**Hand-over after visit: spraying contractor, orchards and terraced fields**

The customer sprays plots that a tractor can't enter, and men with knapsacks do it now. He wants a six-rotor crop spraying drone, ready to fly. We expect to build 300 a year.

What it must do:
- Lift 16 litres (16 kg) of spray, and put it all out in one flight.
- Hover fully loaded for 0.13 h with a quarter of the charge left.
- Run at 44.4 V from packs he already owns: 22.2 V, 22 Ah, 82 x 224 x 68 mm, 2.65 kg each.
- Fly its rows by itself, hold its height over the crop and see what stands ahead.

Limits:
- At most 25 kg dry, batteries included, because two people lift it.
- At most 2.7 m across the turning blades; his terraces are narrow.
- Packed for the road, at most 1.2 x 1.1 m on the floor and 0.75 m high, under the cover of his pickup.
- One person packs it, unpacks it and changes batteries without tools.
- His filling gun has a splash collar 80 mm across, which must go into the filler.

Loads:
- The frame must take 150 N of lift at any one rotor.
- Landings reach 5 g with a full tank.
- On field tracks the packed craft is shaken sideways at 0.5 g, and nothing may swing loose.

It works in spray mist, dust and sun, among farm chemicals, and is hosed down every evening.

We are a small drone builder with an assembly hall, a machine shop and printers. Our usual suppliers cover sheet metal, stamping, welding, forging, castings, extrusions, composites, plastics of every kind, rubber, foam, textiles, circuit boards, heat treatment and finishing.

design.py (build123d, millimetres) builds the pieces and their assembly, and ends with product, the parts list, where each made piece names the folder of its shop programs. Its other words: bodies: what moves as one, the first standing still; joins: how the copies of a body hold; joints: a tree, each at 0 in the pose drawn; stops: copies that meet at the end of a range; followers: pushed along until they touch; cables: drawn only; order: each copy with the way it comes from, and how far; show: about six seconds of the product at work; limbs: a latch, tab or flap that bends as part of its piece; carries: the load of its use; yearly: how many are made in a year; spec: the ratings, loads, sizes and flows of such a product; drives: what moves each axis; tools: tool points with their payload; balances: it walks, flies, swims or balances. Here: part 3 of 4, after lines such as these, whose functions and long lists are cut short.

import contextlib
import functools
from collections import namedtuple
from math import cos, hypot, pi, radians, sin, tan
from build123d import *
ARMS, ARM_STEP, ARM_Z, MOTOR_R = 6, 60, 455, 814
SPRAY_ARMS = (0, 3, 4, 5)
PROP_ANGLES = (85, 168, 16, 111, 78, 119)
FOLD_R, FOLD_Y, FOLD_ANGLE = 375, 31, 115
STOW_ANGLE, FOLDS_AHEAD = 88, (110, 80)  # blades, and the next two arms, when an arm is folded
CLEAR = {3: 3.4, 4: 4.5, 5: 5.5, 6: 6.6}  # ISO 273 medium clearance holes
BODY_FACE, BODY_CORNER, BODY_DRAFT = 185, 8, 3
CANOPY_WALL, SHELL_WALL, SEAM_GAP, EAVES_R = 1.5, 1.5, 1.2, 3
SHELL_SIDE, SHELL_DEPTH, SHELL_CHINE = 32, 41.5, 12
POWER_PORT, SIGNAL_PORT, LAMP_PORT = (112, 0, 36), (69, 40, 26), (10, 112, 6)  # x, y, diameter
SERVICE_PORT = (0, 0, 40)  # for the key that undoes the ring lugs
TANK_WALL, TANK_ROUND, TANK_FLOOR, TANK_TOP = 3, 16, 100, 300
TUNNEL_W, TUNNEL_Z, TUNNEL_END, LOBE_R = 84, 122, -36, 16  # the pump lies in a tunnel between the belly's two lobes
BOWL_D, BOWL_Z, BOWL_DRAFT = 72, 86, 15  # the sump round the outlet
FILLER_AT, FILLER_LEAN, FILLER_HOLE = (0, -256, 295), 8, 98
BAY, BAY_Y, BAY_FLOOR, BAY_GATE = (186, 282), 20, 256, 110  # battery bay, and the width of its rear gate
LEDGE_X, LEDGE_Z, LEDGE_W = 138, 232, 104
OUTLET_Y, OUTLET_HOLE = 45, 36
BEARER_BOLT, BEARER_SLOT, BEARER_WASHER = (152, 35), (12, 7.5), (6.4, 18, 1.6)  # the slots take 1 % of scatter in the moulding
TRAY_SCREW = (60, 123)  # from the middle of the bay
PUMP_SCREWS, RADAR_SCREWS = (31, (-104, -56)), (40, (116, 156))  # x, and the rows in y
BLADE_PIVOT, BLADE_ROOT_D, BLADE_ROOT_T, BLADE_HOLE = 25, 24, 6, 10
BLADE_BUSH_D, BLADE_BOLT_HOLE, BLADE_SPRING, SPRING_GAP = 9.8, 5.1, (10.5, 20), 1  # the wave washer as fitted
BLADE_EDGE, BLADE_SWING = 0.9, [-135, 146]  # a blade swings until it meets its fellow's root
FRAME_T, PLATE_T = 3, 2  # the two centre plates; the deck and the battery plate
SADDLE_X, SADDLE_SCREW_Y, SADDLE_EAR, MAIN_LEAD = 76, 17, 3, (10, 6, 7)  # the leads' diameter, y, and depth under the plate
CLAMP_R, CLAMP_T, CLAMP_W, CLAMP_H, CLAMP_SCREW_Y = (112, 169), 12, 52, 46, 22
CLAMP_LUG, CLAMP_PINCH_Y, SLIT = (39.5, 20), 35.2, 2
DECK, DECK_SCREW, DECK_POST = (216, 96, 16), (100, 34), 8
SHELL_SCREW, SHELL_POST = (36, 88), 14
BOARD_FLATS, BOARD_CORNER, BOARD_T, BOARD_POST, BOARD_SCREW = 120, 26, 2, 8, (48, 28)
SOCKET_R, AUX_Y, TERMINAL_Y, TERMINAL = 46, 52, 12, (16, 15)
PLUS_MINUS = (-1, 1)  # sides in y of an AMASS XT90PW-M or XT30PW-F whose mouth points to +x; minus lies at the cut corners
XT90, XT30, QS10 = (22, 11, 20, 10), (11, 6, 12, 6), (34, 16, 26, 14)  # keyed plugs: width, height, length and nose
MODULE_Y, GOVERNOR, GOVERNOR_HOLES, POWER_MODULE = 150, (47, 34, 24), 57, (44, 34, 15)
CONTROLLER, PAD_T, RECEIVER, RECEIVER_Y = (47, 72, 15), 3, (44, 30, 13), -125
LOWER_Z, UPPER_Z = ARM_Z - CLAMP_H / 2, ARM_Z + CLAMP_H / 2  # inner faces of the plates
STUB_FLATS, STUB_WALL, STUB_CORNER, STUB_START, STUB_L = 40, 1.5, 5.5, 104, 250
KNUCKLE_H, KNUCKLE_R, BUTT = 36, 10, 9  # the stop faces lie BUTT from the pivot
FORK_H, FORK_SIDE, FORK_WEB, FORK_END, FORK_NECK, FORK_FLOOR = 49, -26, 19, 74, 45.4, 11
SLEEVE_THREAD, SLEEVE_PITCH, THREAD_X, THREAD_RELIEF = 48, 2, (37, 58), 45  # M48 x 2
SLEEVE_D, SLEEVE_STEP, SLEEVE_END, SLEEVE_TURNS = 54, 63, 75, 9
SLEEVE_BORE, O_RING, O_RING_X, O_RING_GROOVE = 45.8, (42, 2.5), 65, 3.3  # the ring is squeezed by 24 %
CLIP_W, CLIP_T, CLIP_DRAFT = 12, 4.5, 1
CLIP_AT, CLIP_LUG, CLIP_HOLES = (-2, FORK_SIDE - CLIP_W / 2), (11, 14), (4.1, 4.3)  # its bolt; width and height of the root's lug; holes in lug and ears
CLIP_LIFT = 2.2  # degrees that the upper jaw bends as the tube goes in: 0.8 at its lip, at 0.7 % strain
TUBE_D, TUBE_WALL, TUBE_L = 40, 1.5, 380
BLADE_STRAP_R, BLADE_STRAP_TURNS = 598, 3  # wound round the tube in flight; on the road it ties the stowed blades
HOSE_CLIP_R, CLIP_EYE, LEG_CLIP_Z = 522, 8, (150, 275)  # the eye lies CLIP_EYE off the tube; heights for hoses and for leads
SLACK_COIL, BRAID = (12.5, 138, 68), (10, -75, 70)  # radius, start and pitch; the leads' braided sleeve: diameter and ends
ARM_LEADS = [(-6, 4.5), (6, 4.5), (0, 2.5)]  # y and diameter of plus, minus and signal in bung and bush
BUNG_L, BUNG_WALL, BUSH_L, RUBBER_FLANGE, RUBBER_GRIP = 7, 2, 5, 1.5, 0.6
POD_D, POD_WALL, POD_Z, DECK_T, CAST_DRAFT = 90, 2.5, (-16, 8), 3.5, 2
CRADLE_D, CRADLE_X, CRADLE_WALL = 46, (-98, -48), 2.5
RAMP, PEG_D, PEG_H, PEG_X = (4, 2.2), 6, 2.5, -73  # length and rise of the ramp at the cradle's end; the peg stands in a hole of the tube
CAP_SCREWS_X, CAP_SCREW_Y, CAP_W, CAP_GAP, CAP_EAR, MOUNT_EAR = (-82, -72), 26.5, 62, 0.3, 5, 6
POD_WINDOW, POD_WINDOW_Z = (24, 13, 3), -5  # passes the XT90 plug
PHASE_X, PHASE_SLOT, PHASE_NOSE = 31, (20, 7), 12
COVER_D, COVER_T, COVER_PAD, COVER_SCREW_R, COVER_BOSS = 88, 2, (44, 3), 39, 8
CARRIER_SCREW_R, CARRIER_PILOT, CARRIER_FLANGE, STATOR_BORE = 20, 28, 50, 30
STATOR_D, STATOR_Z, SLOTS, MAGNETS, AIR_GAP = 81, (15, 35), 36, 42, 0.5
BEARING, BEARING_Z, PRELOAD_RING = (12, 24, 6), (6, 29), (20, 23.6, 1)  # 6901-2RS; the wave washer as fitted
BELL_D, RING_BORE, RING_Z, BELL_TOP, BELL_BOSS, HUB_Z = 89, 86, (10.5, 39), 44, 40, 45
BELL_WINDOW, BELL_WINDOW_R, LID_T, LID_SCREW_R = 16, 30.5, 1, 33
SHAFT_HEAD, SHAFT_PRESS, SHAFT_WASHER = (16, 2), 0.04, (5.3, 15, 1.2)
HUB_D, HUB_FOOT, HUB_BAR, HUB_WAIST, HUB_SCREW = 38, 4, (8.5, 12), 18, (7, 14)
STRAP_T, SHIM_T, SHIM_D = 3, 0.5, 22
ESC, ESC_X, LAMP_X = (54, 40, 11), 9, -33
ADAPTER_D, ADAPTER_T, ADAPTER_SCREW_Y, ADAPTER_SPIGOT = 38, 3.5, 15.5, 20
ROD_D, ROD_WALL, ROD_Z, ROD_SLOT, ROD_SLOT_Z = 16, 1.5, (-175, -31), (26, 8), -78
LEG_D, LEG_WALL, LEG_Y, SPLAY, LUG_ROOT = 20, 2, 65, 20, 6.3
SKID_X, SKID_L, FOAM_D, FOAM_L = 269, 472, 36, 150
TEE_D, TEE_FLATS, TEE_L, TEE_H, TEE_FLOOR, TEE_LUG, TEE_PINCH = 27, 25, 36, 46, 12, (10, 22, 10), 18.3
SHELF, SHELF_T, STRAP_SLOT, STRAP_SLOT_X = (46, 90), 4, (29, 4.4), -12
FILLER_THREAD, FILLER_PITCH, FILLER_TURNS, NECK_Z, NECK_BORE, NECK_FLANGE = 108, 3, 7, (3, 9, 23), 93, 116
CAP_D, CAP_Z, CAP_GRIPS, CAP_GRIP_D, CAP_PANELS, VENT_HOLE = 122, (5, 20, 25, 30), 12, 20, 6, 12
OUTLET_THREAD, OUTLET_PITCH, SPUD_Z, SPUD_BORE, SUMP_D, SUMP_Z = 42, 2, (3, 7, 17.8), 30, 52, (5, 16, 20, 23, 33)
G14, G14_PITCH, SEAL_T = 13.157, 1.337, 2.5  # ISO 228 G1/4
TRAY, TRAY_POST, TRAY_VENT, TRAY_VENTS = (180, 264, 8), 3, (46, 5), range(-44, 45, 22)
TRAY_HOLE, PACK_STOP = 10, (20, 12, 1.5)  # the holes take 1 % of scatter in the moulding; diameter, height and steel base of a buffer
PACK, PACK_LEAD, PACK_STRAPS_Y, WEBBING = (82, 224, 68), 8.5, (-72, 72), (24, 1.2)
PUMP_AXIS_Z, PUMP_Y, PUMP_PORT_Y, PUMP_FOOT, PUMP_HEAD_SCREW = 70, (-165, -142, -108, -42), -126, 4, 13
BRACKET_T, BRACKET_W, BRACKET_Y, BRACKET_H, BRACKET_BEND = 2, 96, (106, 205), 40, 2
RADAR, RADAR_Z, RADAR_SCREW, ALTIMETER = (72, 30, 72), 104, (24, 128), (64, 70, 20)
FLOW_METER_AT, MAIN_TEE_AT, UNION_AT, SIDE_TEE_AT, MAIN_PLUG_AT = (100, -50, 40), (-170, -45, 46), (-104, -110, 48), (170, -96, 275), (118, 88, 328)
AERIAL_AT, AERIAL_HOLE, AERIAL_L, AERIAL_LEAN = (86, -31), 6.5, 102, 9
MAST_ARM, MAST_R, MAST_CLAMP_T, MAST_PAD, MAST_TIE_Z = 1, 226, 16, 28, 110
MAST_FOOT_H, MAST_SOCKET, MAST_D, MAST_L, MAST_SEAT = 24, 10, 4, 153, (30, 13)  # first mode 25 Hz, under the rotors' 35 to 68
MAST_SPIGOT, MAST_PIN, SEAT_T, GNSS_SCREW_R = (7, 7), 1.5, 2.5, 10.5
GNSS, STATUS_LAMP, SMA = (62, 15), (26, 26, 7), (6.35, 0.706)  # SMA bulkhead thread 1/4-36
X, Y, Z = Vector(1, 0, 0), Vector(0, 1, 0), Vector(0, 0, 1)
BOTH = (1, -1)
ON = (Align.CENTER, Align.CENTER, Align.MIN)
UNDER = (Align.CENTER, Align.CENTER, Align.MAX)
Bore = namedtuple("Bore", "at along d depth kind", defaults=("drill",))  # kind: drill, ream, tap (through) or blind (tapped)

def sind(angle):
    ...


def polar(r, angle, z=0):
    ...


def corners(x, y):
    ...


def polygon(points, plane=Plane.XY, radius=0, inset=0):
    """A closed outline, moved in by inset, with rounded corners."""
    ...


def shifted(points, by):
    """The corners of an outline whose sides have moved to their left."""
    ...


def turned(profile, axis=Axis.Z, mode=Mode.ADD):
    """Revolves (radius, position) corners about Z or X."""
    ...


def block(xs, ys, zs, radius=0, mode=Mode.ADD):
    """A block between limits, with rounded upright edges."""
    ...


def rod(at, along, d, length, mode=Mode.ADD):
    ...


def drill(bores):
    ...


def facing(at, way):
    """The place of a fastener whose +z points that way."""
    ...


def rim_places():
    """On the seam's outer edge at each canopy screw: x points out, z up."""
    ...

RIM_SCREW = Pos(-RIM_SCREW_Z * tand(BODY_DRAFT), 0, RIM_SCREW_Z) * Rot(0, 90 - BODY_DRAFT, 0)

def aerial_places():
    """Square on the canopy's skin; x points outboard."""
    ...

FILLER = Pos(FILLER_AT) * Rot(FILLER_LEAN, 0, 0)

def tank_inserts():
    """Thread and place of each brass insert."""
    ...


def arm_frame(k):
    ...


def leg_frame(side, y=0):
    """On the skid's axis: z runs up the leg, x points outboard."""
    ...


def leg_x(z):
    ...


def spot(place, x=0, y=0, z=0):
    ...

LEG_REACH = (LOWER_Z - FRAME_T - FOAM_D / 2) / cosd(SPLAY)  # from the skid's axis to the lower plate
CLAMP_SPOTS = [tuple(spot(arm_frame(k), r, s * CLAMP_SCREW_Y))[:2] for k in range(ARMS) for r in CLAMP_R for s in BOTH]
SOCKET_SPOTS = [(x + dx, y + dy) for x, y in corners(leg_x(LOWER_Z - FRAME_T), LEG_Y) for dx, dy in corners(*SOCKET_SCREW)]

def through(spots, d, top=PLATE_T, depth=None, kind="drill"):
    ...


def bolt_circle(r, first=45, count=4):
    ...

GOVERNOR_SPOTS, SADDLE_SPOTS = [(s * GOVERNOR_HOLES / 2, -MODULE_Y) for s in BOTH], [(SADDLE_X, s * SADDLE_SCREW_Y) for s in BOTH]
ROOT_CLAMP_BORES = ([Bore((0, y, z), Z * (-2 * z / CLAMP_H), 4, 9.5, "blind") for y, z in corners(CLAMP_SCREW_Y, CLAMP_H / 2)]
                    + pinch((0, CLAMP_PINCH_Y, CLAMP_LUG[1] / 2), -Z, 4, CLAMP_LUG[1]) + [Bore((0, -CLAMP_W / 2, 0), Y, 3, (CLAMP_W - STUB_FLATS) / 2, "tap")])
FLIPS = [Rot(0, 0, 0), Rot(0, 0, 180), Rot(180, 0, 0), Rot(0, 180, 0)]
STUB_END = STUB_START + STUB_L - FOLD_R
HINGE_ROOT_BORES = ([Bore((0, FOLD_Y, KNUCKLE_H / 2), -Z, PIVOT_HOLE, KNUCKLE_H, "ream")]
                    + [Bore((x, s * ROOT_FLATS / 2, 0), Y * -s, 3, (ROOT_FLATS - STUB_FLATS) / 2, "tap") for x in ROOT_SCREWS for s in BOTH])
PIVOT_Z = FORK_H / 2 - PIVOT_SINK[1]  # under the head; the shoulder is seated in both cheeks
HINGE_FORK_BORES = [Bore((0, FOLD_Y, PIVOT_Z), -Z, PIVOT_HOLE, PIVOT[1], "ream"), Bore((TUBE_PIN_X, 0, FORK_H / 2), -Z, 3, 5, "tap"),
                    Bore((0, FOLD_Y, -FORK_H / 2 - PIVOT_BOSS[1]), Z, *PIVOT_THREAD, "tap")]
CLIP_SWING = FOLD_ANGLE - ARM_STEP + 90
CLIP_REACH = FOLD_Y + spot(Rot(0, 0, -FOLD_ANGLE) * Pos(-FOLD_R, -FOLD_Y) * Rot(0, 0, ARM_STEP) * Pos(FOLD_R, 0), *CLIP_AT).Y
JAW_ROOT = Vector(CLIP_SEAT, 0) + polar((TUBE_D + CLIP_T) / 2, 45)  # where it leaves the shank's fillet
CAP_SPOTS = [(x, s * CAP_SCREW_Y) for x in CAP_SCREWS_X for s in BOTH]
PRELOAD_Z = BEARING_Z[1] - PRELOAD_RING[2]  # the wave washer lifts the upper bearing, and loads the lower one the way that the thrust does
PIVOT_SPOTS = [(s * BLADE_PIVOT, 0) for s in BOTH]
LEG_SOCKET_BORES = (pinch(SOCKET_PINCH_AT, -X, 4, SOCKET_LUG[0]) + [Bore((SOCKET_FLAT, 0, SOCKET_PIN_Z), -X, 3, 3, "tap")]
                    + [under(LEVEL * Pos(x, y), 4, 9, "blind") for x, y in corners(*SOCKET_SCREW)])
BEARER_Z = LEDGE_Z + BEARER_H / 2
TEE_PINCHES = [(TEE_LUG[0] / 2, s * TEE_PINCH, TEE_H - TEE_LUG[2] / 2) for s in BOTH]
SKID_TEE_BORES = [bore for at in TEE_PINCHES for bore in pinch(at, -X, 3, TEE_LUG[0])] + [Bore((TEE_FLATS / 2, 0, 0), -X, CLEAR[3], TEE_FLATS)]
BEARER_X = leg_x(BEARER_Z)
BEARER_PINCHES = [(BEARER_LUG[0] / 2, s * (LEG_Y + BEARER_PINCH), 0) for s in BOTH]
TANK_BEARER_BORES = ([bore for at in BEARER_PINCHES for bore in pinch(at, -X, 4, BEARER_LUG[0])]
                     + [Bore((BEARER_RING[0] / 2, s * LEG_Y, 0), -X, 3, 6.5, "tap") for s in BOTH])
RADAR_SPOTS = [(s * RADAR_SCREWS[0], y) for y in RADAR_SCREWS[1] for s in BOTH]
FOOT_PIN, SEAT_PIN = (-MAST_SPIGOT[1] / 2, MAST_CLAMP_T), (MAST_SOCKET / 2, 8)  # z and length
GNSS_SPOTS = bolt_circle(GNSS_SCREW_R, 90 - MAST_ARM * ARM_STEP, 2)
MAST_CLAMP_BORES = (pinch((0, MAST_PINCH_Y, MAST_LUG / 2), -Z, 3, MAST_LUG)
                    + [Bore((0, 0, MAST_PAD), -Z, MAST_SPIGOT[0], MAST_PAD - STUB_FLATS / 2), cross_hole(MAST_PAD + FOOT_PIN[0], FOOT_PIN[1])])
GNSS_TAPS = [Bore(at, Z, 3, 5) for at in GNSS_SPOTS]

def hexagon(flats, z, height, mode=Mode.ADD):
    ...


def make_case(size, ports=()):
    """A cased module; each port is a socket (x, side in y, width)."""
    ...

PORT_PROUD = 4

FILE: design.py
def make_lead_saddle():
    d, y, depth = MAIN_LEAD
    with BuildPart() as clamp:
        block((-5, 5), (-SADDLE_SCREW_Y - 4, SADDLE_SCREW_Y + 4), (-SADDLE_EAR, 0), 2)
        block((-5, 5), (-y - d / 2 - 1.5, y + d / 2 + 1.5), (-depth - d / 2 - 1.5, 0))
        drill([Bore((-5, s * y, -depth), X, d, 10) for s in BOTH] + through([(0, s * SADDLE_SCREW_Y) for s in BOTH], CLEAR[3], 0, SADDLE_EAR))
    return clamp.part


def make_pack_stop():
    d, h, base = PACK_STOP
    with BuildPart() as stop:
        turned([(d / 4, base), (d / 2, base), (d / 2, h - 2), (d / 2 - 2, h), (d / 4, h)])
    return stop.part


def make_lamp():
    with BuildPart() as lamp:
        Cylinder(9.5, 12, align=UNDER)
        fillet(lamp.edges().sort_by(Axis.Z)[0], 6)
        Cylinder(3.95, 4, align=ON)
    return lamp.part


def make_aerial():
    """A whip on its SMA bulkhead; the knuckle sets it nearly upright."""
    with BuildPart() as aerial:
        with Locations(Pos(0, 0, 7) * Rot(0, -AERIAL_LEAN, 0)):
            Cone(4, 3.5, AERIAL_L - 7, align=ON)
            fillet(aerial.edges().sort_by(Axis.Z)[-1], 2)
        turned([(0, -8), (3.175, -8), (3.175, 0), (6, 0), (6, 3), (4.8, 4), (4.8, 9), (0, 9)])
    return aerial.part


def make_aerial_nut():
    with BuildPart() as nut:
        hexagon(8, 0, 2.5)
        Hole(3.175)
    return nut.part


def make_satellite_receiver():
    r, h = GNSS[0] / 2, GNSS[1]
    with BuildPart() as receiver:
        Cylinder(r, h - 3, align=ON)
        fillet(receiver.edges().filter_by(GeomType.CIRCLE), 5)
        turned([(0, h - 3), (r - 7, h - 3), (r - 11, h), (0, h)])
        drill(GNSS_TAPS)
    return receiver.part


def make_battery_pack():
    w, length, h = PACK
    with BuildPart() as pack:
        Box(w, length, h, align=ON)
        fillet(pack.edges(), 6)
        for s in BOTH:
            with BuildSketch(Plane((0, s * length / 2, h / 2), x_dir=X, z_dir=Y * -s)):
                RectangleRounded(w - 28, h - 22, 6)
            extrude(amount=1.5, mode=Mode.SUBTRACT)
        block((-10, 10), (length / 2 - 2, length / 2 + 5), (20, 26))  # JST XH balance socket
        block((-9, 9), (length / 2, length / 2 + 5), (21, 25), mode=Mode.SUBTRACT)
    return pack.part


PACK_Z = BAY_FLOOR + TRAY_POST + PLATE_T


def make_pack_strap():
    w, (width, t) = PACK[0], WEBBING
    with BuildPart() as strap:
        with BuildSketch(Plane.XZ):
            for grown, mode in ((t, Mode.ADD), (0, Mode.SUBTRACT)):
                with BuildSketch(mode=mode) as loop:
                    with Locations((0, (PACK[2] - PLATE_T) / 2)):
                        Rectangle(2 * (w + grown), PACK[2] + PLATE_T + 2 * grown)
                    fillet(loop.vertices().group_by(Axis.Y)[-1], 6 + grown)
        extrude(amount=width / 2, both=True)
    return strap.part


def make_hold_down_strap():
    """Over the packs from bearer to bearer, with a buckle hanging under each."""
    (width, t), x, top = WEBBING, BEARER_X + STRAP_SLOT_X - STRAP_SLOT[1] / 2, PACK_Z + PACK[2]
    half = [(x, LEDGE_Z - 18), (x, LEDGE_Z + SHELF_T + 0.5), (LEDGE_X - 18, TANK_TOP + 1), (PACK[0] - 3, top)]
    line = half + [(-u, z) for u, z in half[::-1]]
    outer = [(x + t, line[0][1]), *shifted(line, -t)[1:-1], (-x - t, line[0][1])]
    with BuildPart() as strap:
        extrude(polygon(outer + line[::-1], Plane.XZ), width / 2, both=True)
        for s in BOTH:
            with BuildSketch(Plane((s * x, 0, LEDGE_Z - 24), x_dir=Y, z_dir=X * s)):
                RectangleRounded(width + 14, 18, 3)
                Rectangle(width + 6, 10, mode=Mode.SUBTRACT)
            extrude(amount=4)
            with Locations((s * (x + 3), 0, LEDGE_Z)):  # the sewn stop under the slot
                Box(8, width, 4, align=UNDER)
    return strap.part


PUMP_HEAD_BORES = [Bore((s * PUMP_HEAD_SCREW, PUMP_Y[1], PUMP_AXIS_Z - TANK_FLOOR + PUMP_HEAD_SCREW), Y, CLEAR[3], PUMP_Y[2] - PUMP_Y[1]) for s in BOTH]
PRESSURE_SWITCH_BORES = [Bore((s * 8, PUMP_Y[0], PUMP_AXIS_Z - TANK_FLOOR - 11 + s * 8), Y, CLEAR[3], PUMP_Y[1] - PUMP_Y[0]) for s in BOTH]
PUMP_MOTOR_TAPS, PUMP_HEAD_TAPS = ([Bore(Vector(bore.at) + Y * bore.depth, Y, 3, 8) for bore in bores] for bores in (PUMP_HEAD_BORES, PRESSURE_SWITCH_BORES))


def make_pump_motor():
    """z = 0 is the tank's floor."""
    z, roof = PUMP_AXIS_Z - TANK_FLOOR, TUNNEL_Z - TANK_FLOOR
    with BuildPart() as motor:
        rod((0, PUMP_Y[2], z), Y, 44, PUMP_Y[3] - PUMP_Y[2])
        fillet(motor.edges().sort_by(Axis.Y)[-1], 4)
        block((-38, 38), (PUMP_SCREWS[1][0] - 8, PUMP_SCREWS[1][1] + 8), (roof - PUMP_FOOT, roof), 6)
        block((-20, 20), PUMP_SCREWS[1], (z, roof), 4)
        rod((0, PUMP_Y[2] + 6, z), Y, 31, 46, Mode.SUBTRACT)
        rod((0, PUMP_Y[2], z), Y, 6.06, 60, Mode.SUBTRACT)
        drill(through([(s * PUMP_SCREWS[0], y) for y in PUMP_SCREWS[1] for s in BOTH], CLEAR[4], roof, PUMP_FOOT) + PUMP_MOTOR_TAPS)
    return motor.part


PUMP_PORT = (38, PUMP_AXIS_Z - 14)  # x and z of the mouths


def make_pump_head():
    z = PUMP_AXIS_Z - TANK_FLOOR
    with BuildPart() as head:
        with BuildSketch(Plane((0, PUMP_Y[1], z - 2), x_dir=X, z_dir=Y)):
            RectangleRounded(50, 52, 10)
        extrude(amount=PUMP_Y[2] - PUMP_Y[1])
        rod((-PUMP_PORT[0], PUMP_PORT_Y, PUMP_PORT[1] - TANK_FLOOR), X, 18, 2 * PUMP_PORT[0])
        rod((-PUMP_PORT[0], PUMP_PORT_Y, PUMP_PORT[1] - TANK_FLOOR), X, 7, 2 * PUMP_PORT[0], Mode.SUBTRACT)
        for way, hose in ((X, 10), (-X, 8)):
            rod(Vector(0, PUMP_PORT_Y, PUMP_PORT[1] - TANK_FLOOR) + way * PUMP_PORT[0], -way, hose, FITTING_REACH - HOSE_SEAT, Mode.SUBTRACT)
        rod((0, PUMP_Y[2], z), -Y, 19, 11, Mode.SUBTRACT)
        drill(PUMP_HEAD_BORES + PUMP_HEAD_TAPS)
    return head.part


def make_pressure_switch():
    with BuildPart() as switch:
        with BuildSketch(Plane((0, PUMP_Y[0], PUMP_PORT[1] + 3 - TANK_FLOOR), x_dir=X, z_dir=Y)):
            RectangleRounded(32, 32, 8)
        extrude(amount=PUMP_Y[1] - PUMP_Y[0])
        chamfer(switch.edges().group_by(Axis.Y)[0], 3)
        drill(PRESSURE_SWITCH_BORES)
    return switch.part


def make_pump_rotor():
    z = PUMP_AXIS_Z - TANK_FLOOR
    with BuildPart() as rotor:
        rod((0, PUMP_Y[2] - 9, z), Y, 6, 68)
        rod((0, PUMP_Y[2] + 6.1, z), Y, 30, 45.8)
        rod((0, PUMP_Y[2] - 9, z + 1.5), Y, 14, 8)  # the eccentric that works the diaphragm
    return rotor.part


def make_fitting(branches, hose, reach, stud=False, reduced=None):
    """A push-fit union, tee or elbow with a branch in each of those directions; the first may be reduced to a thinner hose."""
    with BuildPart() as fitting:
        Box(hose + 2, hose + 2, hose + 2)
        fillet(fitting.edges(), 2)
        for way in branches:
            rod(way * (hose / 2), way, hose + 5, reach - 3 - hose / 2)
            rod(way * (reach - 3), way, hose + 2, 1.5)
            rod(way * (reach - 1.5), way, hose + 6, 1.5)
        if stud:
            rod(Z * (hose / 2), Z, G14, ELBOW_DROP + 8 - hose / 2)
            hexagon(17, ELBOW_DROP - 7, 7)
            rod((0, 0, -3), Z, hose - 2.5, ELBOW_DROP + 11, Mode.SUBTRACT)
        for way in branches:
            rod((0, 0, 0), way, hose - 3, reach, Mode.SUBTRACT)
            rod(way * HOSE_SEAT, way, reduced if reduced and way == branches[0] else hose, reach, Mode.SUBTRACT)
    return fitting.part


ELBOW_DROP, FITTING_REACH, HOSE_SEAT, METER_REACH = 22, 19, 5, 28


def make_flow_meter():
    with BuildPart() as meter:
        Cylinder(18, 28)
        chamfer(meter.edges().filter_by(GeomType.CIRCLE), 2)
        rod((0, -METER_REACH, 0), Y, 16, 2 * METER_REACH)
        rod((0, -METER_REACH, 0), Y, 7, 2 * METER_REACH, Mode.SUBTRACT)
        for way in (Y, -Y):
            rod(way * HOSE_SEAT, way, 10, METER_REACH, Mode.SUBTRACT)
    return meter.part


def make_nozzle_body():
    """z = 0 is the rod's end; the anti-drip valve points inboard."""
    with BuildPart() as body:
        turned([(0, -48), (7, -48), (7, -40), (9, -40), (9, -4), (10.5, -2), (10.5, 18), (ROD_D / 2, 18), (ROD_D / 2, 0), (2.5, 0), (2.5, 12), (0, 12)])
        rod((-4, 0, -21), -X, 20, 10)
        rod((-12, 0, -21), -X, 30, 16)
        with BuildSketch(Plane((-12, 0, -21), z_dir=-X)):
            with PolarLocations(16.5, 8):
                Circle(3)
        extrude(amount=16, mode=Mode.SUBTRACT)
        rod((-28, 0, -21), -X, 17, 9)
        block((-16, -9), (-4, 4), (8, 17), 1)
        rod((0, 0, -48), Z, 3, 60, Mode.SUBTRACT)
    return body.part


def make_nozzle_cap():
    """The bayonet cap with its flat fan tip."""
    with BuildPart() as cap:
        turned([(0.6, -65), (6, -65), (7.5, -60), (10, -59), (12, -52), (12, -40), (7, -40), (7, -48), (1.5, -48), (1.5, -62), (0.6, -63)])
        for s in BOTH:
            block(sorted((s * 10, s * 15.5)), (-2.5, 2.5), (-54, -41), 1)
        with BuildSketch(Plane.XY.offset(-52)):
            with PolarLocations(12, 8, 22.5):
                Circle(1.6)
        extrude(amount=11)
        block((-8, 8), (-0.5, 0.5), (-65, -63.5), mode=Mode.SUBTRACT)
    return cap.part


def make_hose_clip(d):
    with BuildPart() as clip:
        with BuildSketch(Plane.YZ):
            Circle(d / 2 + 1.6)
            with Locations((0, -d / 2 - CLIP_EYE)):
                Circle(7.5)
                Circle(5, mode=Mode.SUBTRACT)
            Circle(d / 2, mode=Mode.SUBTRACT)
        extrude(amount=3.5, both=True)
    return clip.part


def make_cable_tie():
    """Round the mast and the satellite receiver's lead."""
    with BuildPart() as tie:
        with BuildSketch():
            with Locations((1.5, 0)):
                SlotCenterToCenter(3, MAST_D + 2)
            with Locations((-MAST_D / 2 - 2.5, 0)):
                Rectangle(4, 4)
            with Locations((1.5, 0)):
                SlotCenterToCenter(3, MAST_D, mode=Mode.SUBTRACT)
        extrude(amount=1.25, both=True)
    return tie.part


def make_skid_plug():
    r = LEG_D / 2 - LEG_WALL + 0.25
    with BuildPart() as plug:
        turned([(0, 3), (FOAM_D / 2 - 5, 3), (FOAM_D / 2 - 3, 0), (r, 0), (r, -13), (r - 1, -14), (6, -14), (6, 0), (0, 0)])
    return plug.part


def make_vent_valve():
    r, wall = VENT_HOLE / 2 + 0.4, CAP_Z[3] - CAP_Z[2]
    with BuildPart() as valve:
        turned([(3.5, -wall - 3), (r - 1, -wall - 3), (r + 0.4, -wall), (r, -wall), (r, 0), (11, 0), (11, 3), (8, 5), (0.5, 5), (0.5, 2), (3.5, 2)])
    return valve.part


def make_strainer():
    """A flat-ended mesh cup on the rubber rim that seals the outlet."""
    r = SPUD_BORE / 2
    with BuildPart() as strainer:
        turned([(r + 4, 0), (r + 4, SEAL_T), (r - 2, SEAL_T), (r - 4, -11.5), (0, -11.5), (0, -12), (r - 3.5, -12), (r - 1.5, 0)])
        with BuildSketch(Plane.XY.offset(-12)):
            with GridLocations(5, 5, 3, 3):
                Rectangle(4, 4)
        extrude(amount=0.5, mode=Mode.SUBTRACT)
    return strainer.part


def make_rear_radar():
    """y = 0 is its back."""
    w, deep, h = RADAR
    with BuildPart() as radar:
        with BuildSketch(Plane.ZX):
            RectangleRounded(h, w, 6)
        extrude(amount=deep)
        chamfer(radar.edges().group_by(Axis.Y)[-1], 3)
        drill([Bore((s * RADAR_SCREW[0], 0, RADAR_SCREW[1] - RADAR_Z), Y, 3, 8) for s in BOTH])
    return radar.part


def make_height_radar():
    case = make_case(ALTIMETER)
    x, (near, far) = RADAR_SCREWS
    with BuildPart() as radar:
        add(case)
        with BuildSketch():
            RectangleRounded(2 * x + 12, far - near + 12, 5)
        extrude(amount=2)
        drill(through(corners(x, (far - near) / 2), CLEAR[4], 2))
    return radar.part


# ---------------------------------------------------------------- Places of the copies, in the order of assembly
PLACES, BODIES, JOINS, JOINTS, STOPS, DRIVES, CABLES = {}, {"frame": []}, [], [], [], [], []
STEPS, FASTENERS, LIMBS, FOLLOWERS = [[]], {}, [], []
SIDES = [Rot(0, 0, 0), Rot(0, 0, 180)]


def way_of(place, direction=Z):
    return spot(place, *direction) - place.position


def copy_of(piece, place, body="frame"):
    PLACES.setdefault(piece, []).append(place)
    name = f"{piece}-{len(PLACES[piece])}"
    BODIES.setdefault(body, []).append(name)
    return name


def step(names, way=None, travel=0, **words):
    STEPS[-1].append({"put": names, **({"from": way, "travel": travel} if way is not None else {}), **words})


def put(piece, place, way=None, travel=0, body="frame", join=None, **words):
    """One copy, which comes from that way of its own frame."""
    name = copy_of(piece, place, body)
    step([name], None if way is None else way_of(place, way), travel, **words)
    if join:
        JOINS.append([name, *join])
    return name


def put_all(piece, places, way, travel, body="frame", join=None, **path):
    names = [copy_of(piece, place, body) for place in places]
    step(names, None if path else way_of(places[0], way), travel, **path)
    JOINS.extend([name, *join] for name in names if join)
    return names


def screw(standard, d, length, places, body="frame", **path):
    piece = f"{'Cap' if standard == 'ISO4762' else 'Button'} screw M{d}x{length}"
    FASTENERS[piece] = (standard, d, length)
    return put_all(piece, places, Z, length + 2, body, **path)


cap_screws, button_screws = functools.partial(screw, "ISO4762"), functools.partial(screw, "ISO7380")


def heads(place, bores, lift=0):
    """The places of screws in those holes."""
    return [place * facing(Vector(b.at) - b.along * lift, -b.along) for b in bores]


def level(spots, z, way=Z, place=Pos()):
    return [place * facing((x, y, z), way) for x, y, *_ in spots]


@contextlib.contextmanager
def built_aside(name, way=None, travel=0, **path):
    STEPS.append([])
    yield
    steps = STEPS.pop()
    STEPS[-1].append({"group": name, "steps": steps})
    step(["@" + name], way, travel, **path)


BOARD_Z, DECK_Z = LOWER_Z + BOARD_POST, UPPER_Z + FRAME_T + DECK_POST
CONTROLLER_Z, BELLY_Z = DECK_Z + PLATE_T + PAD_T, ARM_Z - SHELL_DEPTH
ARM_SOCKETS = [Rot(0, 0, k * ARM_STEP) * Pos(SOCKET_R, 0, BOARD_Z + BOARD_T) for k in range(ARMS)]
AUX_SOCKETS = [Rot(0, 0, 90 * s) * Pos(AUX_Y, 0, BOARD_Z + BOARD_T) for s in BOTH]
LUGS = [Pos(0, s * TERMINAL_Y, BOARD_Z - TERMINAL[1]) for s in BOTH]
SEAM = Pos(0, 0, ARM_Z)

def place_centre():
    plate = put("Lower plate", Pos(0, 0, LOWER_Z - FRAME_T))
    put("Board sheet", Pos(0, 0, LOWER_Z), Z, 10, join=(plate, "glue"))
    for piece, port in (("Plate grommet", SIGNAL_PORT), ("Lamp grommet", LAMP_PORT)):
        put(piece, Pos(*port[:2], LOWER_Z - FRAME_T), -Z, 10, join=(plate, "snap"))
    put("Lead saddle", Pos(SADDLE_X, 0, LOWER_Z - FRAME_T), -Z, 10)
    button_screws(3, 12, level(SADDLE_SPOTS, LOWER_Z))
    put_all("Locknut M3", level(SADDLE_SPOTS, LOWER_Z - FRAME_T - SADDLE_EAR, -Z), Z, 15)
    put_all("Long post", level(corners(*SHELL_SCREW), LOWER_Z - FRAME_T, -Z), Z, 10)
    button_screws(3, 8, level(corners(*SHELL_SCREW), LOWER_Z))
    for k in range(ARMS):
        frame = arm_frame(k)
        with built_aside(f"stub {k + 1}", Z, 60):  # the clamps are pinched before the plates are screwed to them
            stub = put("Stub", frame * Pos(STUB_START, 0))
            for r in CLAMP_R[::-1]:
                put("Root clamp", frame * Pos(r, 0), -X, 80, join=(stub, "clamp"))
                cap_screws(3, 8, heads(frame * Pos(r, 0), ROOT_CLAMP_BORES[-1:]))
            cap_screws(4, 20, [frame * Pos(r, CLAMP_PINCH_Y, CLAMP_LUG[1] / 2) for r in CLAMP_R])
            put("Arm grommet", frame * Pos(BODY_FACE + 0.1, 0), X, 180, join=(stub, "press"))
    cap_screws(4, 10, level(CLAMP_SPOTS, LOWER_Z - FRAME_T, -Z))  # with their fellows above, these close plates and clamps to a box
    put_all("Short post", level(corners(*BOARD_SCREW), LOWER_Z), Z, 60)
    button_screws(3, 6, level(corners(*BOARD_SCREW), LOWER_Z - FRAME_T, -Z))
    with built_aside("board", Z, 70):
        board = put("Distribution board", Pos(0, 0, BOARD_Z))
        put_all("XT90 socket", ARM_SOCKETS, Z, 10, join=(board, "solder"))
        put_all("XT30 socket", AUX_SOCKETS, Z, 15, join=(board, "solder"))
        terminals = put_all("Power terminal", [Pos(0, s * TERMINAL_Y, BOARD_Z) for s in BOTH], -Z, 10, join=(board, "solder"))
    button_screws(3, 5, level(corners(*BOARD_SCREW), BOARD_Z + BOARD_T))
    put_all("Ring lug", LUGS, -Z, 20)
    button_screws(6, 10, [lug * facing((0, 0, -1.5), -Z) for lug in LUGS])
    for lug, terminal in zip(LUGS, terminals):
        put("Terminal boot", lug, -Z, 25, join=(terminal, "press"))
    for k, place in enumerate(AUX_SOCKETS):
        put("XT30 plug", place, join=(f"XT30 socket-{k + 1}", "press"), path=[way_of(place, X) * (XT30[3] + 1), Z * 60])
    put("Power module", Pos(0, MODULE_Y, LOWER_Z), Z, 60, join=(plate, "glue"))
    put_all("Short post", level(GOVERNOR_SPOTS, LOWER_Z), Z, 60)
    button_screws(3, 6, level(GOVERNOR_SPOTS, LOWER_Z - FRAME_T, -Z))
    put("Pump governor", Pos(0, -MODULE_Y, BOARD_Z), Z, 60)
    button_screws(3, 5, level(GOVERNOR_SPOTS, BOARD_Z + 2))
    with built_aside("lower shell", -Z, 60):
        shell = put("Lower shell", SEAM)
        put("Power grommet", Pos(*POWER_PORT[:2], BELLY_Z), -Z, 10, join=(shell, "snap"))
        put("Signal grommet", Pos(*SIGNAL_PORT[:2], BELLY_Z), -Z, 10, join=(shell, "snap"))
        put("Blind grommet", Pos(*SERVICE_PORT[:2], BELLY_Z), -Z, 10, join=(shell, "snap"))
        put("Status lamp", facing((*LAMP_PORT[:2], BELLY_Z), -Z), Z, 10, join=(shell, "glue"))
    button_screws(3, 8, level(corners(*SHELL_SCREW), BELLY_Z, -Z))
    for piece, flips in (("Rim strip", FLIPS), ("End strip", FLIPS[:1]), ("Nose strip", FLIPS[:1])):
        put_all(piece, [SEAM * Pos(0, 0, SEAM_GAP / 2) * flip for flip in flips], Z, 40, join=(shell, "glue"))
    for s, y in corners(1, LEG_Y):
        put("Leg socket", leg_frame(s, y) * Pos(0, 0, LEG_REACH), -Z, 40)
    button_screws(4, 10, level(SOCKET_SPOTS, LOWER_Z))
    with built_aside("upper plate", Z, 20):
        put("Upper plate", Pos(0, 0, UPPER_Z))
        put_all("Short post", level(corners(*DECK_SCREW), UPPER_Z + FRAME_T), Z, 10)
        button_screws(3, 6, level(corners(*DECK_SCREW), UPPER_Z, -Z))
    cap_screws(4, 10, level(CLAMP_SPOTS, UPPER_Z + FRAME_T))


def place_controls():
    """Each drive's leads have been drawn through its arm with their plug on."""
    for k in range(ARMS):
        out = way_of(arm_frame(k), X)
        put("Stub bung", arm_frame(k) * Pos(STUB_START, 0), join=(f"Stub-{k + 1}", "press"), path=[out * -28, Z * 70])
        put("XT90 plug", ARM_SOCKETS[k], join=(f"XT90 socket-{k + 1}", "press"), path=[out * (XT90[3] + 1), Z * 15, Z * 45 - out * 15])
    deck = put("Deck", Pos(0, 0, DECK_Z), Z, 10)
    button_screws(3, 5, level(corners(*DECK_SCREW), DECK_Z + PLATE_T))
    pad = put("Controller pad", Pos(0, 0, DECK_Z + PLATE_T), Z, 10, join=(deck, "glue"))
    put("Flight controller", Pos(0, 0, CONTROLLER_Z), Z, 10, join=(pad, "glue"))
    put("Radio receiver", Pos(0, RECEIVER_Y, UPPER_Z + FRAME_T), Z, 35, join=("Upper plate-1", "glue"))


def leg_clip(side, end, z):
    """On the front (-1) or rear (1) leg; x runs up the leg, and the eye points away from the other leg."""
    return Plane((side * leg_x(z), end * LEG_Y, z), x_dir=way_of(leg_frame(side)), z_dir=Y * -end).location


BEARER = Pos(BEARER_X, 0, BEARER_Z)


def place_landing_gear():
    """The tank lies on a stand, and the legs go up through its bearers."""
    for side, turn in zip(BOTH, SIDES):
        frame, legs, bearer = leg_frame(side), [], turn * BEARER
        if side > 0:
            put("Leg clip", leg_clip(side, 1, LEG_CLIP_Z[1]), -Y, 60, join=("Leg-1", "clamp"))
        for y in (LEG_Y, -LEG_Y):
            socket = frame * Pos(0, y, LEG_REACH)
            legs.append(put("Leg", frame * Pos(0, y, TEE_FLOOR), -Z, 240))
            JOINS.append([f"Leg socket-{corners(1, LEG_Y).index((side, y)) + 1}", legs[-1], "clamp"])
            button_screws(3, 5, heads(socket, LEG_SOCKET_BORES[2:3]))
            cap_screws(4, 12, heads(socket, LEG_SOCKET_BORES[:1]))
        JOINS.extend([f"Tank bearer-{BOTH.index(side) + 1}", leg, "clamp"] for leg in legs)
        button_screws(3, 8, heads(bearer, TANK_BEARER_BORES[-2:]))
        cap_screws(4, 12, [bearer * facing(at, X) for at in BEARER_PINCHES])
        put("Leg clip", leg_clip(side, -1, LEG_CLIP_Z[0]), -X, 150, join=(legs[side > 0], "clamp"))
        with built_aside("left skid" if side > 0 else "right skid", -way_of(frame), 50):
            skid = put("Skid", frame * Pos(0, -SKID_L / 2))
            for s, leg in zip(BOTH, legs):
                tee = frame * Pos(0, s * LEG_Y)
                put("Skid tee", tee, Y * s, 200, join=(leg, "clamp"))
                button_screws(3, 30, heads(tee, SKID_TEE_BORES[-1:]))
                put("Locknut M3", tee * facing((-TEE_FLATS / 2, 0, 0), -X), Z, 10)
                end = frame * facing((0, s * SKID_L / 2, 0), Y * s)
                put("Foam sleeve", end * Pos(0, 0, -FOAM_L), Z, FOAM_L + 5, join=(skid, "press"))
                put("Skid plug", end, Z, 20, join=(skid, "press"))
        cap_screws(3, 10, [frame * Pos(0, s * LEG_Y) * facing(at, X) for s in BOTH for at in TEE_PINCHES])


OUTLET = Pos(0, OUTLET_Y, BOWL_Z) * Rot(180, 0, 0)
ELBOW = Pos(0, OUTLET_Y, BOWL_Z - SUMP_Z[4] - ELBOW_DROP)
UNDER_TANK = Pos(0, 0, TANK_FLOOR)
HEIGHT_RADAR = Pos(0, sum(RADAR_SCREWS[1]) / 2, TANK_FLOOR - BRACKET_T) * Rot(180, 0, 0)


def place_tank():
    with built_aside("tank", -Z, 340):
        tank = put("Tank", Pos())
        for thread, place in tank_inserts():
            put(f"Insert M{thread}", place, Z, 20)
        put("Filler neck", FILLER, Z, 10, join=(tank, "weld"))
        put("Outlet neck", OUTLET, Z, 10, join=(tank, "weld"))
        put("Strainer", OUTLET * Pos(0, 0, SUMP_Z[2] - SEAL_T), Z, 20)
        put("Outlet cover", OUTLET, Z, 20)
        put("Outlet elbow", ELBOW, -Z, 12)
        pump = [copy_of("Pump motor", UNDER_TANK), copy_of("Pump rotor", UNDER_TANK, "pump shaft")]
        with built_aside("pump", -Z, 80):
            step(pump)
            put("Pump head", UNDER_TANK, -Y, 20)
            cap_screws(3, 40, heads(UNDER_TANK, PUMP_HEAD_BORES))
            put("Pressure switch", UNDER_TANK, -Y, 20)
            button_screws(3, 30, heads(UNDER_TANK, PRESSURE_SWITCH_BORES))
        button_screws(4, 10, level([(s * PUMP_SCREWS[0], y) for y in PUMP_SCREWS[1] for s in BOTH], TUNNEL_Z - PUMP_FOOT, -Z))
        with built_aside("radar", -Z, 90):
            put("Radar bracket", Pos(0, 0, TANK_FLOOR - BRACKET_T))
            put("Rear radar", Pos(0, BRACKET_Y[1], RADAR_Z), Y, 10)
            button_screws(3, 8, [facing((s * RADAR_SCREW[0], BRACKET_Y[1] - BRACKET_T, RADAR_SCREW[1]), -Y) for s in BOTH])
        put("Height radar", HEIGHT_RADAR, Z, 60)
        button_screws(4, 10, level(RADAR_SPOTS, TANK_FLOOR - BRACKET_T - 2, -Z))
        put_all("Plate spacer", level(corners(*TRAY_SCREW), BAY_FLOOR, place=Pos(0, BAY_Y)), Z, 60)
        put("Battery plate", Pos(0, BAY_Y, PACK_Z - PLATE_T), Z, 60)
        for place in level(corners(*TRAY_SCREW), PACK_Z, place=Pos(0, BAY_Y)):
            step([copy_of(piece, place) for piece in ("Pack stop", "Pack stop base")], Z, 60)
        button_screws(4, 16, level(corners(*TRAY_SCREW), PACK_Z + PACK_STOP[2], place=Pos(0, BAY_Y)))
        put_all("Tank bearer", [turn * BEARER for turn in SIDES], Z, 80)
        put_all("Bearer washer", level(corners(*BEARER_BOLT), LEDGE_Z + SHELF_T), Z, 80)
        button_screws(6, 16, level(corners(*BEARER_BOLT), LEDGE_Z + SHELF_T + BEARER_WASHER[2]))
    with built_aside("filler cap", way_of(FILLER), 30):
        cap = put("Filler cap", FILLER, body="filler cap")
        put("Cap gasket", FILLER * Pos(0, 0, CAP_Z[2] - SEAL_T), -Z, 25, "filler cap", (cap, "press"))
        put("Vent valve", FILLER * Pos(0, 0, CAP_Z[3]), Z, 10, "filler cap", (cap, "snap"))
    JOINTS.append({"name": "filler cap", "type": "screw", "on": "frame", "moves": "filler cap", "at": FILLER_AT, "axis": way_of(FILLER), "pitch": FILLER_PITCH,
                   "range": [0, 360 * FILLER_TURNS], "comes_out": True, "holds_by": ["Cap gasket-1", "Filler neck-1"]})
    JOINTS.append({"name": "pump", "type": "hinge", "on": "frame", "moves": "pump shaft", "at": (0, PUMP_Y[2], PUMP_AXIS_Z), "axis": Y})
    DRIVES.append({"joint": "pump", "by": pump, "rated": 0.1, "peak": 0.2, "speed": 18000})


MAST = arm_frame(MAST_ARM) * Pos(MAST_R, 0)
MAST_START = MAST_PAD - MAST_SPIGOT[1]
GNSS_PLACE = MAST * Pos(0, 0, MAST_START + MAST_L - MAST_SOCKET + MAST_SEAT[1])


def place_mast():
    clamp = put("Mast clamp", MAST, X, 150, join=(f"Stub-{MAST_ARM + 1}", "clamp"))
    cap_screws(3, 10, heads(MAST, MAST_CLAMP_BORES[:1]))
    foot, top = put("Mast foot", MAST * Pos(0, 0, MAST_PAD), Z, 12, join=(clamp, "glue")), GNSS_PLACE * Pos(0, 0, -MAST_SEAT[1])
    mast = put("Mast", MAST * Pos(0, 0, MAST_START), Z, 35, join=(foot, "glue"))
    put("Foot pin", MAST * facing((0, 0, MAST_PAD + FOOT_PIN[0]), X), Z, 20, join=(clamp, "press"))
    seat = put("Mast seat", top, Z, 15, join=(mast, "glue"))
    put("Seat pin", top * facing((0, 0, SEAT_PIN[0]), X), Z, 20, join=(seat, "press"))
    put("Satellite receiver", GNSS_PLACE, Z, 10)
    put_all("Receiver screw", level(GNSS_SPOTS, -SEAT_T, -Z, GNSS_PLACE), Z, 8)
    put("Cable tie", MAST * Pos(0, 0, MAST_TIE_Z), join=(mast, "tie"), in_place="tied")


def fold_frame(k):
    return arm_frame(k) * Pos(FOLD_R, 0)


def pod_frame(k):
    return arm_frame(k) * Pos(MOTOR_R, 0)


def place_clip(k, root):
    """The locknut pinches the clip's ears on the lug, so that it stays where it is set."""
    place, body = fold_frame(k) * Pos(*CLIP_AT), f"clip {k + 1}"
    clip = put("Arm clip", place, -Y, 20, body)
    cap_screws(4, 45, [place * Pos(0, 0, KNUCKLE_H / 2)], body)
    put("Locknut M4", place * facing((0, 0, -KNUCKLE_H / 2), -Z), Z, 15, body)
    JOINTS.append({"name": body, "type": "hinge", "on": "frame", "moves": body, "at": place.position, "axis": Z, "range": [0, CLIP_SWING], "holds_by": [clip, root]})
    STOPS.extend({"joint": body, "at": at, "between": [clip, root]} for at in (0, CLIP_SWING))
    jaw, (x, z, _) = f"jaw {k + 1}", JAW_ROOT
    LIMBS.append({"name": jaw, "of": clip, "box": [[-2 * CLIP_REACH, -CLIP_W, z / 2], [x, CLIP_W, TUBE_D]],
                  "at": spot(place, x, 0, z), "axis": way_of(place, Y), "range": [0, CLIP_LIFT]})
    FOLLOWERS.append({"joint": jaw, "between": [jaw, f"Arm tube-{(k - 1) % ARMS + 1}"], "toward": -1})


def place_arm(k):
    fold, n, arm = fold_frame(k), k + 1, f"arm {k + 1}"
    root = put("Hinge root", fold, X, 60, join=(f"Stub-{n}", "glue"))
    for bores in (HINGE_ROOT_BORES[1::2], HINGE_ROOT_BORES[2::2]):
        button_screws(3, 6, heads(fold, bores))
    place_clip(k, root)
    fork = put("Hinge fork", fold, X, 70, arm)
    put("Pivot screw", fold * Pos(0, FOLD_Y, PIVOT_Z), Z, 60, arm)
    o_ring = put("Sleeve O-ring", fold * facing((O_RING_X, 0, 0), X), Z, 10, arm)
    tube_name = put("Arm tube", fold * Pos(FORK_FLOOR, 0), X, 70, arm, (fork, "glue"))
    button_screws(3, 6, heads(fold, HINGE_FORK_BORES[1:2]), arm)
    sleeve = put("Lock sleeve", fold * Rot(0, 90, 0), Z, TUBE_L, f"sleeve {n}")
    if k in SPRAY_ARMS:
        put("Hose clip", arm_frame(k) * Pos(HOSE_CLIP_R, 0), X, 260, arm, (tube_name, "clamp"))
    put("Blade strap", arm_frame(k) * Pos(BLADE_STRAP_R, 0) * Rot(0, 90, 0), body=arm, join=(tube_name, "tie"), in_place="tied")
    JOINTS.append({"name": f"fold {n}", "type": "hinge", "on": "frame", "moves": arm, "at": spot(fold, 0, FOLD_Y), "axis": Z, "range": [0, FOLD_ANGLE],
                   "after": before_folding(k)})
    JOINTS.append({"name": f"sleeve {n}", "type": "screw", "on": arm, "moves": f"sleeve {n}", "at": spot(fold, THREAD_X[0]), "axis": way_of(fold, X),
                   "pitch": SLEEVE_PITCH, "range": [0, 360 * SLEEVE_TURNS], "holds_by": [o_ring, sleeve]})
    STOPS.extend({"joint": f"fold {n}", "at": at, "between": [fork, root]} for at in (0, FOLD_ANGLE))


def stowed(k):
    """The hub across its arm, and both blades along it."""
    turn = (k * ARM_STEP + 90 - PROP_ANGLES[k] + 180) % 360 - 180
    return {f"rotor {k + 1}": turn, f"blade {2 * k + 1}": STOW_ANGLE, f"blade {2 * k + 2}": -STOW_ANGLE}


def before_folding(k):
    """Blades stowed, sleeves undone, the next arm's clip swung out, and the arms ahead swung out of the way."""
    after = {f"clip {(k + 1) % ARMS + 1}": CLIP_SWING}
    for i in range(len(FOLDS_AHEAD) + 1):
        after |= stowed((k + i) % ARMS) | {f"sleeve {(k + i) % ARMS + 1}": 360 * SLEEVE_TURNS}
    return stowed((k + len(FOLDS_AHEAD) + 1) % ARMS) | after | {f"fold {(k + i) % ARMS + 1}": angle for i, angle in reversed(list(enumerate(FOLDS_AHEAD, 1)))}


POD_FLOOR = POD_Z[0] - COVER_T
BLADE_Z = HUB_Z + HUB_BAR[1] + SHIM_T + BLADE_ROOT_T / 2


def rotor_frame(k):
    return pod_frame(k) * Rot(0, 0, PROP_ANGLES[k] - k * ARM_STEP)


def place_drive(k):
    pod, spin, n, arm, rotor = pod_frame(k), rotor_frame(k), k + 1, f"arm {k + 1}", f"rotor {k + 1}"
    with built_aside(f"drive {n}", path=[-Z * (PEG_H + 0.1), way_of(pod, X) * 60]):
        carrier = put("Stator carrier", pod, body=arm)
        for z, way in zip(BEARING_Z, (-Z, Z)):
            rings = [copy_of("Bearing outer ring", pod * Pos(0, 0, z), arm), copy_of("Bearing inner ring", pod * Pos(0, 0, z), rotor)]
            step(rings, way, 10)
            if z == BEARING_Z[0]:
                JOINS.append([rings[0], carrier, "press"])
                put("Bearing spacer", pod * Pos(0, 0, z + BEARING[2]), Z, 30, rotor)
                put("Preload washer", pod * Pos(0, 0, PRELOAD_Z), Z, 10, arm)
        stator, magnets = copy_of("Stator", pod, arm), copy_of("Magnet ring", spin, rotor)
        step([stator, magnets], Z, 30)
        JOINS.append([stator, carrier, "glue"])
        with built_aside(rotor, Z, 40):
            bell = put("Motor bell", spin, body=rotor, join=(magnets, "glue"))
            put("Motor shaft", spin, Z, 45, rotor, (bell, "press"))
            put("Bell lid", spin * Pos(0, 0, BELL_TOP), Z, 10, rotor)
            button_screws(3, 5, level(bolt_circle(LID_SCREW_R), BELL_TOP + LID_T, place=spin), rotor)
        put("Shaft washer", spin * facing((0, 0, BEARING_Z[0]), -Z), Z, 10, rotor)
        button_screws(5, 10, [spin * facing((0, 0, BEARING_Z[0] - SHAFT_WASHER[2]), -Z)], rotor)
        with built_aside(f"mount {n}", -Z, 20):
            mount = put("Motor mount", pod, body=arm, join=(f"Arm tube-{n}", "clamp"))
            plug = put("Phase plug", pod, Z, 15, arm, (mount, "glue"))
        cap_screws(4, 10, level(bolt_circle(CARRIER_SCREW_R), POD_Z[1] - DECK_T, -Z, pod), arm)
        with built_aside(f"controller {n}", -Z, 30):
            cover = put("Pod cover", pod * Pos(0, 0, POD_FLOOR), body=arm)
            JOINS.append([plug, put("Motor controller", pod, Z, 10, arm, (cover, "glue")), "press"])
            put("Green lamp" if pod.position.X > 0 else "Red lamp", pod * Pos(LAMP_X, 0, POD_FLOOR), -Z, 10, arm, (cover, "glue"))
        button_screws(3, 8, level(bolt_circle(COVER_SCREW_R), POD_FLOOR, -Z, pod), arm)
        put("Cable bush", pod * Pos(CRADLE_X[1], 0, POD_WINDOW_Z), -X, 60, arm, (mount, "press"))
    put("Mount cap", pod, Z, 50, arm, (f"Arm tube-{n}", "clamp"))
    cap_screws(3, 12, level(CAP_SPOTS, CAP_GAP + CAP_EAR, place=pod), arm)
    JOINTS.append({"name": rotor, "type": "hinge", "on": arm, "moves": rotor, "at": spot(pod, z=sum(STATOR_Z) / 2), "axis": Z})
    DRIVES.append({"joint": rotor, "by": [stator, magnets], "rated": 2.5, "peak": 6, "speed": 24600})  # 0.095 N m an ampere; 4100 rpm


def place_propeller(k):
    spin, rotor, top = rotor_frame(k), f"rotor {k + 1}", BLADE_Z + BLADE_ROOT_T / 2
    with built_aside(f"propeller {k + 1}", Z, 20):
        put("Propeller hub", spin * Pos(0, 0, HUB_Z), body=rotor)
        put_all("Blade bush", level(PIVOT_SPOTS, HUB_Z + HUB_BAR[1], place=spin), Z, 10, rotor)
        shims = put_all("Blade washer", level(PIVOT_SPOTS, HUB_Z + HUB_BAR[1], place=spin), Z, 10, rotor)
        for n, turn, shim in zip((2 * k + 1, 2 * k + 2), SIDES, shims):
            place = spin * turn * Pos(BLADE_PIVOT, 0, BLADE_Z)
            blade = put("Blade CCW" if k % 2 else "Blade CW", place, Z, 20, f"blade {n}")
            JOINTS.append({"name": f"blade {n}", "type": "hinge", "on": rotor, "moves": f"blade {n}", "at": place.position, "axis": Z,
                           "range": BLADE_SWING if k % 2 else [-a for a in BLADE_SWING[::-1]], "holds_by": [shim, blade]})
        put_all("Blade washer", level(PIVOT_SPOTS, top, place=spin), Z, 15, rotor)
        put_all("Blade spring washer", level(PIVOT_SPOTS, top + SHIM_T, place=spin), Z, 15, rotor)
        put("Hub strap", spin * Pos(0, 0, top + SHIM_T + SPRING_GAP), Z, 15, rotor)
        button_screws(5, 22, level(PIVOT_SPOTS, top + SHIM_T + SPRING_GAP + STRAP_T, place=spin), rotor)
        put_all("Locknut M5", level(PIVOT_SPOTS, HUB_Z + HUB_BAR[0], -Z, spin), Z, 10, rotor)
    cap_screws(3, 10, level(corners(*HUB_SCREW), HUB_Z + HUB_FOOT, place=spin), rotor)


def hose_reducer(k):
    return pod_frame(k) * Pos(-42, 0, -58) * Rot(0, 40, 0)


def place_nozzle(k):
    floor, arm = pod_frame(k) * Pos(0, 0, POD_FLOOR), f"arm {k + 1}"
    adapter = put("Rod adapter", floor, -Z, 20, arm)
    cap_screws(3, 8, level([(0, s * ADAPTER_SCREW_Y) for s in BOTH], -ADAPTER_T, -Z, floor), arm)
    root = put("Rod root", floor * Pos(0, 0, -ADAPTER_T), -Z, 30, arm, (adapter, "press"))
    end = floor * Pos(0, 0, ROD_Z[0])
    drop = put("Drop rod", end, -Z, 40, arm, (root, "press"))
    nozzle = [copy_of(piece, end, arm) for piece in ("Nozzle body", "Nozzle cap")]
    step(nozzle, -Z, 25)
    JOINS.append([nozzle[0], drop, "clamp"])
    put("Hose reducer", hose_reducer(k), Y, 60, arm)


SIDE_TEES = [Plane((s * SIDE_TEE_AT[0], *SIDE_TEE_AT[1:]), x_dir=way_of(leg_frame(s)), z_dir=way_of(leg_frame(s)).cross(-Y)).location for s in BOTH]


def place_canopy_and_battery():
    put("Flow meter", Pos(FLOW_METER_AT), -Y, 300)
    put("Hose union", Pos(UNION_AT) * Rot(0, 0, 150), -Z, 60)
    for place in (Pos(MAIN_TEE_AT) * Rot(0, 0, 180), *SIDE_TEES):
        put("Hose tee", place, Y, 200)
    with built_aside("canopy", Z, 200):
        put("Canopy", SEAM)
        for place in aerial_places():
            put("Aerial", SEAM * place, Z, 12)
            put("Aerial nut", SEAM * place * facing((0, 0, -CANOPY_WALL - 0.05), -Z), Z, 10)
    for place in rim_places():
        put("Canopy screw", SEAM * place * RIM_SCREW * Pos(0, 0, 0.08), Z, 12)  # the formed sheet comes out so much over its wall
    for s in BOTH:
        put("Battery pack", Pos(s * PACK[0] / 2, BAY_Y, PACK_Z), path=[Z * 42, Y * 340])
    for y in PACK_STRAPS_Y:
        strap = put("Pack strap", Pos(0, BAY_Y + y, PACK_Z), in_place="threaded")
        JOINS.extend([strap, f"Battery pack-{n}", "tie"] for n in (1, 2))  # and through the slots of the battery plate
    strap = put("Hold down strap", Pos(), in_place="threaded")
    JOINS.extend([strap, f"Tank bearer-{n}", "tie"] for n in (1, 2))  # buckled through the bearers' slots
    for s in BOTH:
        place = Pos(s * MAIN_PLUG_AT[0], *MAIN_PLUG_AT[1:]) * Rot(0, 0, -90) * Pos(0, 0, QS10[1]) * Rot(180, 0, 0)  # minus at the cut corners
        socket = put("Main socket", place, -X, 250)
        put("Main plug", place, X, 20, join=(socket, "press"))


place_centre()
place_tank()
place_landing_gear()
place_mast()
for index in range(ARMS):
    place_arm(index)
    place_drive(index)
place_controls()
for index in SPRAY_ARMS:
    place_nozzle(index)
for index in range(ARMS):
    place_propeller(index)
place_canopy_and_battery()


# ---------------------------------------------------------------- Leads and hoses
RED, BLACK, WHITE, HOSE = "#c8281e rubber", "black rubber", "white rubber", "clear"


def stops_on(body, place, *points):
    """Points of a lead, each (x, y, z) or ((x, y, z), direction), in that frame."""
    return [(body, spot(place, *p), None) if len(p) == 3 else (body, spot(place, *p[0]), way_of(place, Vector(p[1]).normalized())) for p in points]


def fixed(*points):
    return stops_on("frame", Pos(), *points)


def through_eye(clip, way, aside=0):
    """Up (1) or down (-1) through a leg clip."""
    return stops_on("frame", clip, *(((way * x, 0, -LEG_D / 2 - CLIP_EYE - aside), X * way) for x in (-5, 5)))


def cable(d, finish, points):
    """Where no direction is given, the lead runs on smoothly from the point before to the next."""
    run = []
    for k, (body, at, way) in enumerate(points):
        if way is None:
            way = sum(((b[1] - a[1]).normalized() for a, b in zip(points[max(k - 1, 0):k + 1], points[max(k, 1):k + 2])), Vector()).normalized()
        run.append([body, at, way])
    CABLES.append({"d": d, "finish": finish, "through": run})


PORT_Z, PORT_Y = CONTROLLER_Z + CONTROLLER[2] / 2, CONTROLLER[1] / 2 + PORT_PROUD
GOVERNOR_PORT = (GOVERNOR[1] / 2 - MODULE_Y, BOARD_Z + GOVERNOR[2] - 5)
ESC_FACE = ESC_X - ESC[0] / 2


def wire_arm(k):
    arm, frame, fold, pod = f"arm {k + 1}", arm_frame(k), fold_frame(k), pod_frame(k)

    def along_arm(angle, y_end):
        """Bung and bush grip the ends; between them a loose coil in the stub holds 70 of slack, of which the fold takes 40."""
        (r, start, pitch), (y, z, _) = SLACK_COIL, polar(2.6, angle)
        coil = [((start + pitch * i / 4, *polar(r, angle + 90 * i)[:2]), (pitch, *polar(2 * pi * r, angle + 90 * i + 90)[:2])) for i in range(9)]
        return (stops_on("frame", frame, *(((STUB_START + x, y_end, 0), X) for x in (-RUBBER_FLANGE, BUNG_L)), *coil)
                + over_hinge(y, z) + stops_on(arm, pod, *(((x, y_end, POD_WINDOW_Z), X) for x in (CRADLE_X[1] - 8, ESC_FACE))))

    def over_hinge(y, z):
        return (stops_on("frame", fold, *(((x, y, z), X) for x in (BRAID[1], STUB_END - 5)))
                + stops_on(arm, fold, *(((x, y, z), X) for x in (FORK_END - 20, BRAID[2]))))

    for s, finish, (y, d) in zip(PLUS_MINUS, (RED, BLACK), ARM_LEADS):
        cable(d, finish, stops_on("frame", ARM_SOCKETS[k], ((XT90[2] + 1.5 * XT90[3], s * 5.5, XT90[1] / 2), X)) + along_arm(s * 60 - 90, y))
    side, (y, d) = 1 if pod.position.X > 0 else -1, ARM_LEADS[2]
    start = fixed(((side * CONTROLLER[0] / 2, 24 * sind(k * ARM_STEP), PORT_Z), X * side))
    cable(d, WHITE, start + stops_on("frame", frame, (64, 0, 46), ((82, 0, 24), (0.3, 0, -1))) + along_arm(90, y))
    cable(BRAID[0], BLACK, over_hinge(0, 0))  # the sleeve is too stiff to loop out between the stop faces
    for dx in (-3.1, 0, 3.1):
        r, z = PHASE_X + 2 + dx, POD_Z[1] + 1.8
        cable(3, BLACK, stops_on(arm, pod, ((PHASE_X + dx, PHASE_SLOT[0] / 2 + 2 - abs(dx) / 3, z), Y), (polar(r, 55, z), polar(1, 145)),
                                 (polar(r, 90, STATOR_Z[0] - 3), polar(1, 180, 0.5))))
    for s, finish in zip(BOTH, (RED, BLACK)):
        cable(0.8, finish, stops_on(arm, pod, ((LAMP_X, s * 2, POD_FLOOR + 4), Z), ((LAMP_X + 3, s * 4, POD_FLOOR + 7.2), (1, s * 0.7, 0)), ((ESC_FACE, s * 8, POD_FLOOR + 7.5), X)))
